I'm back from the starter rebuilder. They overhaul 12 V, 1.0 kW gear-reduction starters for cars and light trucks. They need a new starter drive with an overrunning clutch, changed as one unit when the old one slips. Volume is 100,000 a year.

The starter around it is fixed. All positions are measured rearward from the front face of the resting pinion.
- Two bored seats carry the drive: 42 mm across from 16.5 to 28.5 mm, and 37 mm across from 56 to 65 mm.
- The motor's idler lies between 35 and 52 mm. It needs a 41-tooth spur gear, module 1.25, 20 degrees, profile shift -0.25.
- The flywheel's ring gear is 12 diametral pitch, 20 degrees, to SAE J543, with 110 to 168 teeth. It needs a 9-tooth pinion. Backlash is set at 0.3 to 0.5 mm.
- The solenoid's rod pushes on a 5/16 in ball in the drive's tail. The socket is 8.1 mm across, and its full bore ends at 70 mm.

What the drive must do:
- Crank clockwise, seen from the pinion end.
- Move the pinion at least 12 mm forward when the rod pushes, and bring it back unaided. The return force must be at least 8 N at rest and at most 35 N when engaged.
- Carry 15 N m at the pinion at stall, and survive a rare kick-back of 98 N m. Both are the starter's own figures.
- Let the engine run ahead of the motor with no more than 0.3 N m of drag.
- Keep the end thrust of cranking off the housings.
- Be at most 100 mm long and 650 g.

It works in clutch dust, oil mist and vibration, and is never regreased. It isn't immersed.

We have a general drivetrain-parts factory: presswork, casting, moulding, forging, machining, gear cutting, heat treatment, grinding, springs and coatings, with the usual catalogue suppliers.

The designer's answer:

**What the starter fixes, and what a kick-back does**

The seats, 42 x 12 and 37 x 9 mm, match the standard ball bearings 6004 and 6904. Both have a 20 mm bore, so a sleeve with 20 mm ends can carry everything else. Rubber-sealed versions suit the dust.

The pinion's base radius is 8.95 mm, so the tooth force is 15 / 0.00895 = 1.68 kN at stall and 98 / 0.00895 = 10.9 kN in the kick-back. With the pinion thrown 13.5 mm, its middle is 28 mm in front of the front bearing's centre, and the bearings are 38 mm apart. The ring gear therefore loads the front bearing with 1.68 x 66 / 38 = 2.9 kN at stall, against a static rating of about 5 kN. The kick-back gives 19 kN.

**The clutch goes inside the gear**

Only 27.5 mm lies between the bearings, and the gear's teeth need most of it. A separate clutch would have to stand behind the rear bearing. Its 20 mm rollers would take this 88 mm layout to 108 mm, and 20 mm more of clutch ring, sleeve and shaft would add well over 100 g to 560 g. Both limits would be broken. So the gear is a cup, with the clutch inside its teeth.

**Six rollers in a 7.5 degree wedge**

Each roller sits between a round race on the sleeve and a ramp in the gear. It locks while the tangent of half the wedge angle stays below the friction coefficient, about 0.08 in grease. At 7.5 degrees that tangent is 0.0655. At 10 degrees it would be 0.087, and the clutch would slip.

In the kick-back each roller carries 98 / (6 x 0.0135 m) / 0.0655 = 18.5 kN. On a 6 mm roller with 19.2 mm of straight length, against the 26.95 mm race, that is 3,760 MPa. I set the limit at 4,200 MPa. A 5 degree wedge would give 4,600 MPa. Five rollers would give 4,120 MPa, with almost nothing left for uneven loading.

A ramp 0.075 mm out of place moves its roller 0.075 / tan 7.5° = 0.57 mm. The ramp therefore runs on for 1.4 mm ahead of the roller and 1.0 mm behind it. A folded strip spring keeps each roller in touch with about 3 N.

**A pinion that screws itself into mesh**

A straight spline would leave the solenoid to hold the pinion in mesh. A right-hand helical spline of 95.15 mm lead makes cranking push it forward, with 2π x 15 / 0.09515 = 1.0 kN at stall and 6.5 kN in the kick-back. A cap on the shaft's tail stops it by landing on the sleeve's rear end. The thrust runs through shaft, clip, cap and sleeve, and doesn't reach the housings.

The pinion turns back 51 degrees as it comes out, so each tooth has its lead-in on the trailing side.

Pinion and shaft are one piece. A loose pinion on a 12 mm shaft would bend at the sleeve's mouth with 10.9 kN x 22 mm = 240 N m, which is about 1,400 MPa. The hardened steel's core yields at about 700 MPa. The 16.45 mm journal sees about 550 MPa.

When thrown, the shaft is still guided by 9 mm of journal and by 3.5 mm of spline crests in the same ground bore. About 4.5 mm of spline remains in mesh.

Nine teeth at 20 degrees undercut below a profile shift of about 0.47, so I use 0.5. The tips are cut to 25 mm, which leaves lands of 0.7 mm.

The return spring has 1 mm wire and four active coils, at 1.0 N/mm. It is 34.5 mm long when free, 23.5 mm at rest and 10 mm at full stroke. It stands on a thin washer, because the spline's crests alone would catch only 0.2 mm of its edge.

**Closing a gear that has been hobbed**

The clutch is loaded from the front and closed by a loose hard washer under a cover. A lip on the gear, staked over the washer, would have to stay soft on a case-hardened part. Instead a soft steel cover is pressed on a 46.08 mm spigot, and its edge is upset into a groove there. The spigot is smaller than the 47.5 mm tooth roots, so the hob runs out over it.

**Making 100,000 a year**

Shaft, sleeve, gear and cap are 16MnCr5, case-hardened for the contact faces. The first three are cold formed, turned, and ground where they fit or run.
- Shaft: the pinion's teeth are broached. Their 16.8 mm root clears the journal, so the broach can pass. The spline is hobbed, and a 13.5 mm neck gives the hob its run-out.
- Sleeve: a form tool on the lathe cuts the inner spline, with a wider bore at each end. This is slow; its cycle time must be worked out before I can promise 100,000 a year. It is the first operation I would replace with a helical broach, once the 16.65 mm groove roots fit inside the 16.5 mm bore.
- Gear: a cam-shaped punch forms the pockets, open to the front.
- Cap: turned from bar.
- Cover: cold formed from C10C and turned.
- Rollers: headed from 100Cr6 wire, hardened through and ground.
- Washers and roller springs: hard strip, blanked or folded. The return spring is coiled.

The bearings and the DIN 7993 clip are bought.

**Order of assembly**

The sleeve goes into the gear from the front, followed by rollers, roller springs, grease and washer. The cover is pressed home. Both bearings are pressed on by their inner rings. The greased shaft is screwed in from the front. Spring seat, return spring and cap follow from the rear. The cap is held 3 mm forward while the clip snaps in, then slides back over it.

**Check against the brief**

- Seats, socket and rotation: met. The bearings fill 16.5 to 28.5 and 56 to 65 mm, the 8.1 mm socket ends at 70 mm, and turning the gear clockwise wedges the rollers.
- Idler: met. Full-height teeth run from 33.5 to 53.3 mm, past the idler's 35 to 52 mm, and the gear floats by 0.3 mm at most.
- Ring gear: to be tested. I estimate a contact ratio of 1.16 at 0.3 mm of backlash and 1.04 at 0.5. It falls below 1 near 0.6, so the setting matters.
- Travel: met, 13.5 mm where 12 is needed.
- Return force: met, 11 N at rest (at least 8) and 25 N engaged (at most 35). The spring is solid at 7 mm, which leaves 11 % of its travel in reserve; 15 % would be better, but would cost spline length.
- Stall, 15 N m: met. The front bearing is the closest: 2.9 kN from the ring gear and about 0.3 kN from the idler, of 5 kN.
- Kick-back, 98 N m: missed as drawn, and to be tested once the following is mended. Both bearings will be dented, with 19 kN in front and 10.9 x 28 / 38 = 8 kN at the rear, against static ratings of about 5 and 3.7 kN. The seats are fixed, so they need stronger bearings of the same size, or the rebuilder's word on whether dented ones count as surviving. Near the gear's floor the rollers exceed my 4,200 MPa by an estimated 3 % over their last 2.4 mm, so their ends need crowning. The shaft's neck reaches an estimated 810 MPa and the sleeve's front undercut close to 900, both past yield, so they need more section or a steel with a stronger core. The sharp corner at the pockets' floor is worst, at an estimated 1,700 MPa; the punch must get an R0.4 edge, and the stress be worked out anew.
- Drag: to be tested. With the rollers in their normal place, even the whole spring force as drag on the race would be 6 x 3 N x 13.5 mm = 0.24 N m, plus the grease. With every roller set back 0.57 mm that bound is 0.37 N m, over the 0.3 allowed, so the spring may have to be softer.
- Thrust off the housings: met once the cap has landed, at 90 MPa in the kick-back. The clip's wire then bears on its groove with an estimated 1,600 MPa, which is to be tested.
- Length and mass: met, 88 of 100 mm and 560 of 650 g.
- Dust and grease for life: to be tested. The journal's 0.05 mm play should keep out dust, but not water. The sleeve's mouth has no hard case, because its walls are thin, and will wear first.
- Vibration: not shown. The rebuilder must give its level, to work out whether 11 N keeps the pinion back.
- The cover's clinch is also to be tested; I estimate a pressing force of 105 kN.

design.py (build123d, millimetres) builds the pieces and their assembly, and ends with product, the parts list, where each made piece names the folder of its shop programs. Its other words: bodies: what moves as one, the first standing still; joins: how the copies of a body hold; joints: a tree, each at 0 in the pose drawn; holds_by: the pair that keeps a setting, or hand, or load; flexible: thin and springy; stops: copies that meet at the end of a range; springs: their two ends; order: each copy with the way it comes from, and how far; show: about six seconds of the product at work; stands: false if it is held, hung or bolted down; mounted: what a wall, door or bench holds; set: formed after fitting; part_of: the larger machine; yearly: how many are made in a year; spec: the ratings, loads, sizes and flows of such a product; lead: screwed in along its way; aside: pushed off its place meanwhile.

FILE: design.py
"""Starter drive with a roller overrunning clutch.

Each piece is drawn along z from its front (pinion) end. Sizes named _Z are places along the drive, from the pinion's face.
The drive turns clockwise seen from the pinion, which is + about z.
"""
from math import acos, atan, cos, degrees, pi, radians, sin, sqrt, tan

from build123d import *


EDGE, LEAD_CHAMFER = 0.3, 0.6
RUNNING_PLAY, END_PLAY, CLEARANCE = 0.05, 0.4, 0.4
PRESSURE_ANGLE, DRILL_POINT = 20, 140

# Pinion, for a ring gear of 12 diametral pitch and 20 degrees (SAE J543), with tip lands of 0.7
PINION_TEETH, PINION_MODULE, PINION_SHIFT = 9, 25.4 / 12, 0.5
PINION_D, PINION_ROOT_D, PINION_L = 25, 16.8, 16
PINION_FACE_D, PINION_NOSE, PINION_CORNER, PINION_HEEL = 18.8, 1.2, 1, 1.3
LEAD_IN_START, LEAD_IN_SIDE, LEAD_IN_DEPTH, LEAD_IN_VEE = 7.3, 2.2, 7.5, 60  # a vee falling at 45 degrees past each tooth's trailing side
CENTRE_MOUTH, CENTRE_ANGLE = 4.8, 60
CENTRE_D, CENTRE_DEPTH = 3, 5

# Bearings: ISO 15 sizes 6004 and 6904, for the seats in the starter's housings
SEAT_D, SEAT_FIT = 20, 0.012  # m5
FRONT_Z, FRONT_D, FRONT_W, FRONT_SEAL, FRONT_CORNER = 16.5, 42, 12, (27, 36.6), 1.3
REAR_Z, REAR_D, REAR_W, REAR_SEAL, REAR_CORNER = 56, 37, 9, (25.5, 33), 0.6
SEAL_T, SEAL_SUNK, SEAL_BEAD, BORE_CORNER = 1.2, 0.3, 0.6, 0.6

# Rim and gear. The hob needs run-out, so the rim is a cover clinched on the gear
COVER_Z, RIM_D, RIM_W, COVER_T = 29.2, 52.6, 3.6, 1.1
GEAR_TEETH, GEAR_MODULE, GEAR_SHIFT, GEAR_BACKLASH = 41, 1.25, -0.25, 0.08
GEAR_D = GEAR_MODULE * (GEAR_TEETH + 2 + 2 * GEAR_SHIFT)
GEAR_ROOT_D = GEAR_D - 4.5 * GEAR_MODULE
GEAR_L, GEAR_HEEL, GEAR_STEP = 24.4, 1.5, 0.4  # the tips begin flush with the rim, and step up behind it
SPIGOT_D, SPIGOT_L, SPIGOT_FIT = 46, 2.4, 0.08  # H8/u6, with a solid shoulder out to the tooth roots
BEAD_D, BEAD_W = 45.5, 0.5  # a lip of the cover, which that shoulder upsets into the spigot's groove
GEAR_Z = COVER_Z + RIM_W - SPIGOT_L

# Clutch: six greased rollers on eccentric ramps, closed by a hard washer
ROLLERS, ROLLER_D, ROLLER_L, ROLLER_CORNER = 6, 6, 20, 0.4
LAND_D, HUB_D, WASHER_D, WASHER_T = 27, 24, 41, 1
WEDGE, RAMP_SPARE, RAMP_LIFT = 7.5, 5, 3.5  # degrees: wedge angle; ramp beyond the roller, for tolerance and load; ramp behind it
RACE_D = LAND_D - RUNNING_PLAY
RACE_Z = GEAR_Z + WASHER_T + END_PLAY / 2
ROLLER_R = (RACE_D + ROLLER_D) / 2
ROLLER_TRAVEL = ROLLER_R * radians(RAMP_LIFT)
POCKET_DEPTH = WASHER_T + ROLLER_L + END_PLAY

# Roller spring: a strip folded to a W. Free, each fold opens by FOLD_FREE, 1.1 mm in all, so it presses with 3 N
STRIP_T, STRIP_W, LEGS = 0.07, 19.6, (4.1, 4.1, 4.1, 2.5)
FOLD, FOLD_R, FOLD_FREE = 150, 0.5, 9
SPRING_TIP = Vector(ROLLER_R + 1.8, (ROLLER_D + STRIP_T) / 2)
SEAT_WALL, SEAT_CORNER = 19, 2

# Helical involute spline, right hand, so that cranking screws the pinion forward
SPLINE_TEETH, SPLINE_MODULE, SPLINE_SHIFT, HELIX = 16, 0.8, 0.9, 25
SPLINE_ROOT_D = SPLINE_MODULE * (SPLINE_TEETH / cos(radians(HELIX)) + 2 * SPLINE_SHIFT - 2.5)
LEAD = pi * SPLINE_MODULE * SPLINE_TEETH / sin(radians(HELIX))
SPLINE_Z, SPLINE_END_Z, NUT_Z, NUT_END_Z = 47, 59, 41, 59.5
NUT_BORE, NUT_ROOT_D, NUT_CONE = 14.2, 16.65, 1.4
GROOVE_ROOT_W, GROOVE_ANGLE = 1.7, 100  # in a section along the axis

# Shaft and sleeve. The ground bore guides the thrown pinion at its journal and again at the spline's crests
BORE_D, RELIEF_D, RELIEF_Z, RELIEF_RAMP = 16.5, 16.9, 37, 0.7
JOURNAL_D = BORE_D - RUNNING_PLAY
NECK_Z, NECK_D, NECK_R, SHAFT_FILLET = 39, 13.5, 1.5, 0.5  # the hob runs out in the neck
SLEEVE_Z, SLEEVE_END_Z = PINION_L, 66
UNDERCUT_W, UNDERCUT_DEPTH, UNDERCUT_RAMP = 2, 0.2, 0.75
FRONT_UNDERCUT_R, REAR_UNDERCUT_R = 0.8, 0.5  # clear of the rings' least corners, 0.6 and 0.3 to ISO 15
BALL_BORE, BALL_DEPTH = 8.1, 18  # for the solenoid's 5/16 in push ball

# Tail, cap and return spring
TAIL_D, SHAFT_L = 12, 88
CAP_Z, CAP_D, CAP_L, CAP_BORE = 79.5, 20, 7, 16.2
CAP_DEPTH, CAP_WEB, CAP_HOLE = 4, 1.5, 12.3
SPRING_D, SPRING_WIRE = 14.6, 1
SPRING_COILS, SPRING_FREE = 4, 34.5  # 11 N at rest and 25 N engaged
SPRING_SEAT_T = 0.5  # a washer on the ends of the sleeve's spline
SPRING_Z = NUT_END_Z + SPRING_SEAT_T
SPRING_L = CAP_Z + CAP_DEPTH - SPRING_Z
STROKE = CAP_Z - SLEEVE_END_Z  # until the cap lands on the sleeve

# Clip and groove to DIN 7993 A12; the cap's seat has the groove's radius, and both are hard
CLIP_WIRE, CLIP_ARC, CLIP_GROOVE_R = 1, 330, 0.6
CLIP_POCKET, CLIP_SEAT_Z = TAIL_D + 2 * CLIP_GROOVE_R, CAP_DEPTH + CAP_WEB
CLIP_Z = CAP_Z + CLIP_SEAT_Z + CLIP_WIRE / 2

AXIS_HEIGHT, PINION_TURN, GEAR_TURN = GEAR_D / 2, 13, 6


def polar(r, angle):
    return Vector(r, 0).rotate(Axis.Z, angle)


def half_section(corners):
    """A face to revolve. Each corner is (diameter, z), with a third number for a chamfer, or a negative one for a radius."""
    with BuildSketch() as sketch:
        Polygon(*[(d / 2, z) for d, z, *_ in corners], align=None)
        for d, z, size in (c for c in corners if len(c) == 3):
            corner = sketch.vertices().sort_by_distance((d / 2, z))[0]
            chamfer(corner, size) if size > 0 else fillet(corner, -size)
    return Plane.XZ * sketch.face()


def drill_tip(d):
    return d / 2 / tan(radians(DRILL_POINT / 2))


def tooth_gap(teeth, module, shift, tip_d, root_d, backlash=0, helix=0):
    """The gap between two involute teeth, across the axis. It lies about +x, has a rounded root and opens past the tips."""
    slope, stretch = tan(radians(PRESSURE_ANGLE)), 1 / cos(radians(helix))
    pitch_r, tip_r, root_r, root_fillet = module * stretch * teeth / 2, tip_d / 2 + module / 20, root_d / 2, 0.3 * module
    base_r = pitch_r * cos(atan(slope * stretch))
    start_r = max(base_r, root_r + root_fillet)

    def involute(r):
        return tan(acos(base_r / r)) - acos(base_r / r)

    def half_angle(r):
        return degrees((pi / 2 - 2 * shift * slope + backlash / module) / teeth + involute(r) - involute(pitch_r))

    flank = [polar(r, half_angle(r)) for r in (start_r + (tip_r - start_r) * k / 4 for k in range(5))]
    foot, mouth = polar(root_r, half_angle(start_r) - degrees(root_fillet / root_r)), flank[-1] + Vector(module, 0)
    with BuildSketch() as gap:
        with BuildLine():
            RadiusArc((root_r, 0), foot, -root_r)
            TangentArc(flank[0], foot, tangent=flank[0] - flank[1])
            Spline(flank)
            Polyline(flank[-1], mouth, (mouth.X, 0))
            mirror(about=Plane.XZ)
        make_face()
    return gap.face()


def pinion_gap():
    return tooth_gap(PINION_TEETH, PINION_MODULE, PINION_SHIFT, PINION_D, PINION_ROOT_D)


def nut_groove():
    """One groove of the sleeve's spline, across the axis and about +x."""
    depth = (NUT_ROOT_D - NUT_BORE) / 2 + EDGE
    flank = [polar(NUT_ROOT_D / 2 - h, 360 * (GROOVE_ROOT_W / 2 + h * tan(radians(GROOVE_ANGLE / 2))) / LEAD) for h in (0, depth / 2, depth)]
    with BuildSketch() as groove:
        with BuildLine():
            RadiusArc((NUT_ROOT_D / 2, 0), flank[0], -NUT_ROOT_D / 2)
            ThreePointArc(flank)
            Line(flank[-1], (flank[-1].X, 0))
            mirror(about=Plane.XZ)
        make_face()
    return groove.face()


def spline_grooves(section, z0, z1, turn):
    """The right-hand grooves that cross z0 to z1 along the drive; turn is 0 on the shaft and half a pitch in the sleeve."""
    start, length = z0 - EDGE, z1 - z0 + 2 * EDGE
    groove = Solid.extrude_linear_with_rotation(section, (0, 0, 0), (0, 0, length), 360 * length / LEAD)
    return [Pos(Z=start) * Rot(Z=turn + 360 * (start / LEAD + k / SPLINE_TEETH)) * groove for k in range(SPLINE_TEETH)]


def make_pinion_shaft():
    half_vee = LEAD_IN_DEPTH / sqrt(1 / tan(radians(LEAD_IN_VEE / 2)) ** 2 - 1)
    with BuildPart() as shaft:
        # Pinion, journal and tail
        revolve(half_section([
            (0, 0), (PINION_FACE_D, 0), (PINION_D, PINION_NOSE, -PINION_CORNER), (PINION_D, PINION_L, PINION_HEEL), (JOURNAL_D, PINION_L, -SHAFT_FILLET),
            (JOURNAL_D, SPLINE_END_Z, LEAD_CHAMFER), (TAIL_D, SPLINE_END_Z, -SHAFT_FILLET), (TAIL_D, SHAFT_L, LEAD_CHAMFER), (0, SHAFT_L)]))
        # Teeth, each with a lead-in
        with BuildSketch():
            with PolarLocations(0, PINION_TEETH, 180 / PINION_TEETH):
                add(pinion_gap())
        extrude(amount=PINION_L + SHAFT_FILLET, dir=(0, 0, 1), mode=Mode.SUBTRACT)
        with BuildSketch(Plane.YZ.offset(LEAD_IN_START)):
            with Locations((-LEAD_IN_SIDE, 0)):
                Polygon((0, 0), (-half_vee, -LEAD_IN_DEPTH), (half_vee, -LEAD_IN_DEPTH), align=None)
        lead_in = extrude(amount=LEAD_IN_DEPTH * sqrt(2), dir=(1, 0, 1), mode=Mode.PRIVATE)
        with PolarLocations(0, PINION_TEETH):
            add(lead_in, mode=Mode.SUBTRACT)
        # Neck, spline and clip groove
        revolve(half_section([(PINION_D, NECK_Z), (NECK_D, NECK_Z, -NECK_R), (NECK_D, SPLINE_Z, -NECK_R), (PINION_D, SPLINE_Z)]), mode=Mode.SUBTRACT)
        gap = tooth_gap(SPLINE_TEETH, SPLINE_MODULE, SPLINE_SHIFT, JOURNAL_D, SPLINE_ROOT_D, helix=HELIX)
        add(spline_grooves(gap, SPLINE_Z - NECK_R, SPLINE_END_Z, 0), mode=Mode.SUBTRACT)
        with Locations((0, 0, CLIP_Z)):
            Torus((TAIL_D - CLIP_WIRE) / 2 + CLIP_GROOVE_R, CLIP_GROOVE_R, mode=Mode.SUBTRACT)
        # Centre hole and ball bore, each with a mouth for the grinder's centre
        with Locations(Plane.XY.reverse()):
            CounterSinkHole(CENTRE_D / 2, CENTRE_MOUTH / 2, CENTRE_DEPTH, CENTRE_ANGLE)
        with Locations((0, 0, SHAFT_L)):
            CounterSinkHole(BALL_BORE / 2, BALL_BORE / 2 + EDGE, BALL_DEPTH, CENTRE_ANGLE)
        for d, z, way in ((CENTRE_D, CENTRE_DEPTH, 1), (BALL_BORE, SHAFT_L - BALL_DEPTH, -1)):
            revolve(half_section([(0, z), (d, z), (0, z + way * drill_tip(d))]), mode=Mode.SUBTRACT)
    return shaft.part


def make_sleeve():
    seat, undercut, hub = SEAT_D + SEAT_FIT, SEAT_D - 2 * UNDERCUT_DEPTH, HUB_D - RUNNING_PLAY
    shoulder_z, race_end_z = FRONT_Z + FRONT_W, RACE_Z + ROLLER_L
    with BuildPart() as sleeve:
        revolve(Pos(Z=-SLEEVE_Z) * half_section([
            (seat, SLEEVE_Z, EDGE), (seat, shoulder_z - UNDERCUT_W),
            (undercut, shoulder_z - UNDERCUT_W + UNDERCUT_RAMP, -FRONT_UNDERCUT_R), (undercut, shoulder_z, -FRONT_UNDERCUT_R), (hub, shoulder_z, EDGE),
            (hub, RACE_Z), (RACE_D, RACE_Z, EDGE), (RACE_D, race_end_z, EDGE), (hub, race_end_z),
            (hub, REAR_Z, EDGE), (undercut, REAR_Z, -REAR_UNDERCUT_R), (undercut, REAR_Z + UNDERCUT_W - UNDERCUT_RAMP, -REAR_UNDERCUT_R),
            (seat, REAR_Z + UNDERCUT_W), (seat, SLEEVE_END_Z, EDGE),
            (RELIEF_D, SLEEVE_END_Z), (RELIEF_D, NUT_END_Z), (NUT_BORE, NUT_END_Z), (NUT_BORE, NUT_Z),
            (RELIEF_D, NUT_Z - NUT_CONE), (RELIEF_D, RELIEF_Z + RELIEF_RAMP), (BORE_D, RELIEF_Z), (BORE_D, SLEEVE_Z, LEAD_CHAMFER)]))
        with Locations((0, 0, -SLEEVE_Z)):
            add(spline_grooves(nut_groove(), NUT_Z - NUT_CONE, NUT_END_Z, 180 / SPLINE_TEETH), mode=Mode.SUBTRACT)
    return sleeve.part


def spring_line():
    """The middle of the roller spring's strip as it sits, from its tip at the roller to its tip at the pocket's end."""
    with BuildLine() as line:
        end = Line(SPRING_TIP, SPRING_TIP - (LEGS[0], 0))
        for k, leg in enumerate(LEGS[1:]):
            end = JernArc(end @ 1, end % 1, FOLD_R + STRIP_T / 2, -FOLD * (-1) ** k)
            end = Line(end @ 1, end @ 1 + (end % 1) * leg)
    return line.wire(), end @ 1


def cavity_outline(land_d=LAND_D):
    """The lands that run on the race, and between them the pockets: a ramp with round ends, then the spring's seat."""
    ramp_centre = Vector(ROLLER_R, 0) - polar(ROLLER_R, -WEDGE)
    narrow_end = ramp_centre + polar(ROLLER_R, -WEDGE - RAMP_SPARE) + polar(ROLLER_D / 2, -90 - WEDGE - RAMP_SPARE)
    splay = 180 - FOLD
    foot = spring_line()[1] + polar(STRIP_T / 2, splay + 90)
    corner = foot + polar((SEAT_WALL - foot.dot(polar(1, splay / 2))) / cos(radians(splay / 2)), splay)
    with BuildSketch() as pocket:
        Polygon(narrow_end - polar(ROLLER_D, -WEDGE - RAMP_SPARE), narrow_end, corner - polar(ROLLER_D + LEGS[0], splay / 2 + 90), corner, corner - polar(2 * LEGS[0], splay), align=None)
        fillet(pocket.vertices().sort_by_distance(corner)[0], SEAT_CORNER)
        with BuildLine(mode=Mode.PRIVATE):
            ramp = CenterArc(ramp_centre, ROLLER_R, -WEDGE - RAMP_SPARE, RAMP_SPARE + RAMP_LIFT)
        SlotArc(ramp, ROLLER_D)
    with BuildSketch() as cavity:
        Circle(land_d / 2)
        with PolarLocations(0, ROLLERS):
            add(pocket.sketch)
    return cavity.face()


def make_clutch_gear():
    spigot, recess = SPIGOT_D + SPIGOT_FIT, WASHER_D + CLEARANCE
    with BuildPart() as gear:
        revolve(half_section([
            (recess, 0), (spigot, 0, EDGE), (spigot, SPIGOT_L - BEAD_W), (BEAD_D, SPIGOT_L - BEAD_W), (BEAD_D, SPIGOT_L),
            (RIM_D, SPIGOT_L), (RIM_D, SPIGOT_L + GEAR_STEP), (GEAR_D, SPIGOT_L + GEAR_STEP + EDGE),
            (GEAR_D, GEAR_L, -GEAR_HEEL), (HUB_D, GEAR_L), (HUB_D, WASHER_T), (recess, WASHER_T)]))
        with BuildSketch():
            with PolarLocations(0, GEAR_TEETH, 180 / GEAR_TEETH):
                add(tooth_gap(GEAR_TEETH, GEAR_MODULE, GEAR_SHIFT, GEAR_D, GEAR_ROOT_D, GEAR_BACKLASH))
        extrude(amount=GEAR_L, dir=(0, 0, 1), mode=Mode.SUBTRACT)
        extrude(cavity_outline(), POCKET_DEPTH, dir=(0, 0, 1), mode=Mode.SUBTRACT)
    return gear.part


def make_clutch_cover():
    bore = HUB_D + CLEARANCE
    with BuildPart() as cover:
        revolve(half_section([
            (bore, 0), (RIM_D, 0, EDGE), (RIM_D, RIM_W), (BEAD_D, RIM_W), (BEAD_D, RIM_W - BEAD_W), (SPIGOT_D, RIM_W - BEAD_W), (SPIGOT_D, COVER_T), (bore, COVER_T)]))
    return cover.part


def make_retaining_washer():
    with BuildPart() as washer:
        with BuildSketch():
            Circle(WASHER_D / 2)
            Circle((HUB_D + CLEARANCE) / 2, mode=Mode.SUBTRACT)
        extrude(amount=WASHER_T)
    return washer.part


def make_roller():
    with BuildPart() as roller:
        revolve(half_section([(0, 0), (ROLLER_D, 0, -ROLLER_CORNER), (ROLLER_D, ROLLER_L, -ROLLER_CORNER), (0, ROLLER_L)]))
    return roller.part


def make_roller_spring():
    with BuildPart() as spring:
        with BuildSketch():
            trace(Pos(-SPRING_TIP) * spring_line()[0], STRIP_T)
        extrude(amount=STRIP_W, dir=(0, 0, 1))
    return spring.part


def make_return_spring():
    with BuildPart() as spring:
        with BuildSketch():
            Circle(SPRING_D / 2)
            Circle(SPRING_D / 2 - SPRING_WIRE, mode=Mode.SUBTRACT)
        extrude(amount=SPRING_L)
    return spring.part


def make_spring_seat():
    with BuildPart() as seat:
        with BuildSketch():
            Circle((RELIEF_D - CLEARANCE) / 2)
            Circle((TAIL_D + CLEARANCE) / 2, mode=Mode.SUBTRACT)
        extrude(amount=SPRING_SEAT_T)
    return seat.part


def make_spring_cap():
    with BuildPart() as cap:
        revolve(half_section([
            (CAP_BORE, 0), (CAP_D, 0, EDGE / 2), (CAP_D, CAP_L, EDGE), (CLIP_POCKET, CAP_L), (CLIP_POCKET, CLIP_SEAT_Z, -CLIP_GROOVE_R),
            (0, CLIP_SEAT_Z), (0, CAP_DEPTH), (CAP_BORE, CAP_DEPTH, -EDGE)]))
        Hole(CAP_HOLE / 2)
    return cap.part


def make_clip():
    with BuildPart() as clip:
        with BuildSketch(Plane.XZ):
            with Locations((TAIL_D / 2, 0)):
                Circle(CLIP_WIRE / 2)
        revolve(revolution_arc=CLIP_ARC)
    return clip.part


def make_inner_ring(width, seal):
    with BuildPart() as ring:
        revolve(half_section([(SEAT_D, 0, -BORE_CORNER), (seal[0], 0, EDGE), (seal[0], width, EDGE), (SEAT_D, width, -BORE_CORNER)]))
    return ring.part


def make_outer_ring(d, width, seal, corner):
    with BuildPart() as ring:
        revolve(half_section([(seal[1], 0), (d, 0, -corner), (d, width, -corner), (seal[1], width)]))
    return ring.part


def make_seal(seal):
    """A rubber disc with a groove inside each of its two beads."""
    with BuildPart() as disc:
        revolve(half_section([(seal[0], 0), (seal[1], 0), (seal[1], SEAL_T), (seal[0], SEAL_T)]))
        for r in (seal[0] / 2 + SEAL_BEAD, seal[1] / 2 - SEAL_BEAD):
            Torus(r, SEAL_BEAD / 3, mode=Mode.SUBTRACT)
    return disc.part


def place(z, turn=0):
    """A place along the drive, which lies along +x with the pinion at x = 0."""
    return Pos(z, 0, AXIS_HEIGHT) * Location(Plane.YZ) * Rot(Z=turn)


def seal_places(z, width):
    return place(z + SEAL_SUNK), place(z + width - SEAL_SUNK) * Rot(X=180)


def point(location, at=(0, 0, 0)):
    return list((location * Pos(at)).position)


POCKET_TURNS = [GEAR_TURN + 360 * k / ROLLERS for k in range(ROLLERS)]

if __name__ == "__main__":
    roller, roller_spring = make_roller(), make_roller_spring()
    front_seal, rear_seal = make_seal(FRONT_SEAL), make_seal(REAR_SEAL)
    assembly = Compound(children=[
        place(0, PINION_TURN) * make_pinion_shaft(),  # Pinion shaft-1
        place(SLEEVE_Z, PINION_TURN) * make_sleeve(),  # Sleeve-1
        place(GEAR_Z, GEAR_TURN) * make_clutch_gear(),  # Clutch gear-1
        *[place(RACE_Z, turn) * Pos(ROLLER_R, 0) * roller for turn in POCKET_TURNS],  # Roller
        *[place(RACE_Z + (ROLLER_L - STRIP_W) / 2, turn) * Pos(SPRING_TIP) * roller_spring for turn in POCKET_TURNS],  # Roller spring
        place(GEAR_Z) * make_retaining_washer(),  # Retaining washer-1
        place(COVER_Z) * make_clutch_cover(),  # Clutch cover-1
        place(FRONT_Z) * make_inner_ring(FRONT_W, FRONT_SEAL),  # Front inner ring-1
        place(FRONT_Z) * make_outer_ring(FRONT_D, FRONT_W, FRONT_SEAL, FRONT_CORNER),  # Front outer ring-1
        *[at * front_seal for at in seal_places(FRONT_Z, FRONT_W)],  # Front seal
        place(REAR_Z) * make_inner_ring(REAR_W, REAR_SEAL),  # Rear inner ring-1
        place(REAR_Z) * make_outer_ring(REAR_D, REAR_W, REAR_SEAL, REAR_CORNER),  # Rear outer ring-1
        *[at * rear_seal for at in seal_places(REAR_Z, REAR_W)],  # Rear seal
        place(NUT_END_Z) * make_spring_seat(),  # Spring seat-1
        place(SPRING_Z) * make_return_spring(),  # Return spring-1
        place(CAP_Z) * make_spring_cap(),  # Spring cap-1
        place(CLIP_Z) * make_clip(),  # Clip-1
    ])

CASE_STEEL, BEARING_STEEL = "case-hardening steel 16MnCr5", "bearing steel 100Cr6"
FRONT_BEARING, REAR_BEARING = "ball bearing 6004-2RS, 20 x 42 x 12", "ball bearing 6904-2RS, 20 x 37 x 9"
FORWARD, REARWARD = [-1, 0, 0], [1, 0, 0]
ENGAGED = 360 * STROKE / LEAD
STALL_TORQUE, SHOCK_TORQUE = 15, 98  # N m at the pinion of a 1.0 kW starter
PINION_BASE_R = PINION_MODULE * PINION_TEETH / 2 * cos(radians(PRESSURE_ANGLE))
POCKETS = [(n, place(RACE_Z + ROLLER_L / 2, turn)) for n, turn in enumerate(POCKET_TURNS, 1)]

product = {
    "name": "Starter drive with roller overrunning clutch",
    "yearly": 100000,

    "pieces": {
        "Pinion shaft": {"folder": "pinion_shaft", "material": CASE_STEEL, "finish": "dark grey steel"},
        "Sleeve": {"folder": "sleeve", "material": CASE_STEEL, "finish": "steel"},
        "Clutch gear": {"folder": "clutch_gear", "material": CASE_STEEL, "finish": "dark grey steel"},
        "Clutch cover": {"folder": "clutch_cover", "material": "cold-heading steel C10C", "finish": "dark grey steel", "set": True},
        "Retaining washer": {"folder": "retaining_washer", "material": "spring steel", "finish": "steel"},
        "Roller": {"folder": "roller", "material": BEARING_STEEL, "finish": "steel"},
        "Roller spring": {"folder": "roller_spring", "material": "spring steel", "finish": "steel", "flexible": True},
        "Return spring": {"folder": "return_spring", "material": "spring steel", "finish": "blackened steel"},
        "Spring seat": {"folder": "spring_seat", "material": "spring steel", "finish": "steel"},
        "Spring cap": {"folder": "spring_cap", "material": CASE_STEEL, "finish": "blackened steel"},
        "Clip": {"bought": "round wire snap ring DIN 7993 A12, a clip for a 12 mm shaft", "material": "spring steel", "finish": "blackened steel", "flexible": True},
        **{f"{end} {part}": {"bought": bearing, "material": material, "finish": finish}
           for end, bearing in (("Front", FRONT_BEARING), ("Rear", REAR_BEARING))
           for part, material, finish in (("inner ring", BEARING_STEEL, "steel"), ("outer ring", BEARING_STEEL, "steel"), ("seal", "rubber NBR", "black rubber"))},
    },
    "bodies": {
        "housing": ["Front outer ring-1", "Front seal-1", "Front seal-2", "Rear outer ring-1", "Rear seal-1", "Rear seal-2"],
        "sleeve": ["Sleeve-1", "Front inner ring-1", "Rear inner ring-1", "Spring seat-1"],
        # The washer floats in its recess, and each roller spring is squeezed between gear and roller
        "gear": ["Clutch gear-1", "Clutch cover-1", "Retaining washer-1", *[f"Roller spring-{n}" for n, _ in POCKETS]],
        # The cap can turn on the tail, and the return spring is squeezed between sleeve and cap
        "pinion": ["Pinion shaft-1", "Spring cap-1", "Clip-1", "Return spring-1"],
        **{f"roller {n}": [f"Roller-{n}"] for n, _ in POCKETS},
    },
    "joins": [
        ["Front inner ring-1", "Sleeve-1", "press"],
        ["Rear inner ring-1", "Sleeve-1", "press"],
        ["Clutch cover-1", "Clutch gear-1", "stake"],
        ["Clip-1", "Pinion shaft-1", "snap"],
    ],
    "joints": [
        {"name": "spin", "type": "hinge", "on": "housing", "moves": "sleeve", "at": point(place(FRONT_Z)), "axis": REARWARD},
        # One way only: the gear falls behind the sleeve freely, and driven forward it wedges the rollers and takes the sleeve along
        {"name": "freewheel", "type": "hinge", "on": "sleeve", "moves": "gear", "at": point(place(RACE_Z)), "axis": FORWARD, "holds_by": ["Roller-1", "Sleeve-1"]},
        {"name": "engage", "type": "screw", "on": "sleeve", "moves": "pinion", "at": point(place(NUT_Z)), "axis": FORWARD, "pitch": LEAD, "range": [0, ENGAGED]},
        # Each roller rolls along the arc of its ramp, and spins when the engine overruns
        *[{"name": f"unwedge {n}", "type": "slide", "on": "gear", "moves": f"roller {n}", "at": point(at, (ROLLER_R, 0)),
           "axis": point(Rot(*at.orientation), polar(1, 90 - WEDGE + RAMP_LIFT / 2)), "range": [0, ROLLER_TRAVEL]} for n, at in POCKETS],
    ],
    "stops": [
        {"joint": "engage", "at": 0, "between": ["Pinion shaft-1", "Sleeve-1"]},
        {"joint": "engage", "at": ENGAGED, "between": ["Spring cap-1", "Sleeve-1"]},
        *[{"joint": f"unwedge {n}", "at": at, "between": [f"Roller-{n}", other]} for n, _ in POCKETS for at, other in ((0, "Sleeve-1"), (ROLLER_TRAVEL, "Clutch gear-1"))],
    ],
    "springs": [
        {"copy": "Return spring-1", "from": ["sleeve", point(place(SPRING_Z))], "to": ["pinion", point(place(CAP_Z + CAP_DEPTH))]},
        *[{"copy": f"Roller spring-{n}", "from": ["gear", point(at, spring_line()[1])], "to": [f"roller {n}", point(at, SPRING_TIP)]} for n, at in POCKETS],
    ],
    "order": [
        {"put": ["Clutch gear-1"]},
        {"put": ["Sleeve-1"], "from": FORWARD, "travel": 45},
        {"put": [f"Roller-{n}" for n, _ in POCKETS], "from": FORWARD, "travel": 40},
        {"put": [f"Roller spring-{n}" for n, _ in POCKETS], "from": FORWARD, "travel": 40},
        # The pockets, and later the spline, are greased before they are closed
        {"put": ["Retaining washer-1"], "from": FORWARD, "travel": 20},
        {"put": ["Clutch cover-1"], "from": FORWARD, "travel": 20},
        {"put": ["Front inner ring-1", "Front outer ring-1", "Front seal-1", "Front seal-2"], "from": FORWARD, "travel": 20},
        {"put": ["Rear inner ring-1", "Rear outer ring-1", "Rear seal-1", "Rear seal-2"], "from": REARWARD, "travel": 20},
        {"put": ["Pinion shaft-1"], "from": FORWARD, "travel": 80, "lead": LEAD, "at": point(place(0))},
        {"put": ["Spring seat-1"], "from": REARWARD, "travel": 35},
        {"put": ["Return spring-1"], "from": REARWARD, "travel": 35},
        {"put": ["Spring cap-1"], "from": REARWARD, "travel": 15},
        {"put": ["Clip-1"], "from": REARWARD, "travel": 10, "aside": {"Spring cap-1": [-3, 0, 0]}},
    ],
    "show": [
        {"move": {"engage": ENGAGED}, "seconds": 1},  # the solenoid throws the pinion in
        {"move": {"spin": 270}, "seconds": 2, "steady": True},  # cranking: gear and pinion turn as one
        {"move": {"spin": 990, "freewheel": 630, **{f"unwedge {n}": ROLLER_TRAVEL / 2 for n, _ in POCKETS}}, "seconds": 2, "steady": True},  # the engine overruns
        {"move": {"engage": 0, "spin": 1080, "freewheel": 720, **{f"unwedge {n}": 0 for n, _ in POCKETS}}, "seconds": 1},  # the spring draws it back
    ],
    "stands": False,
    "mounted": ["Front outer ring-1", "Rear outer ring-1"],
    "part_of": "gear-reduction starter motor",
    "spec": {"size": [SHAFT_L, GEAR_D, GEAR_D], "grams": 560, "loads": [
        # The shock passes the wedged rollers and the spline, whose thrust pulls the cap against the clip
        {"joint": "freewheel", "newton_metres": SHOCK_TORQUE},
        {"joint": "engage", "newton_metres": SHOCK_TORQUE},
        {"on": "Spring cap-1", "newtons": round(2000 * pi * SHOCK_TORQUE / LEAD), "way": REARWARD, "at": point(place(CAP_Z))},
        {"on": "Pinion shaft-1", "newtons": round(1000 * SHOCK_TORQUE / PINION_BASE_R), "way": [0, 0, -1], "at": point(place(PINION_L / 2 - STROKE))},
    ]},
}
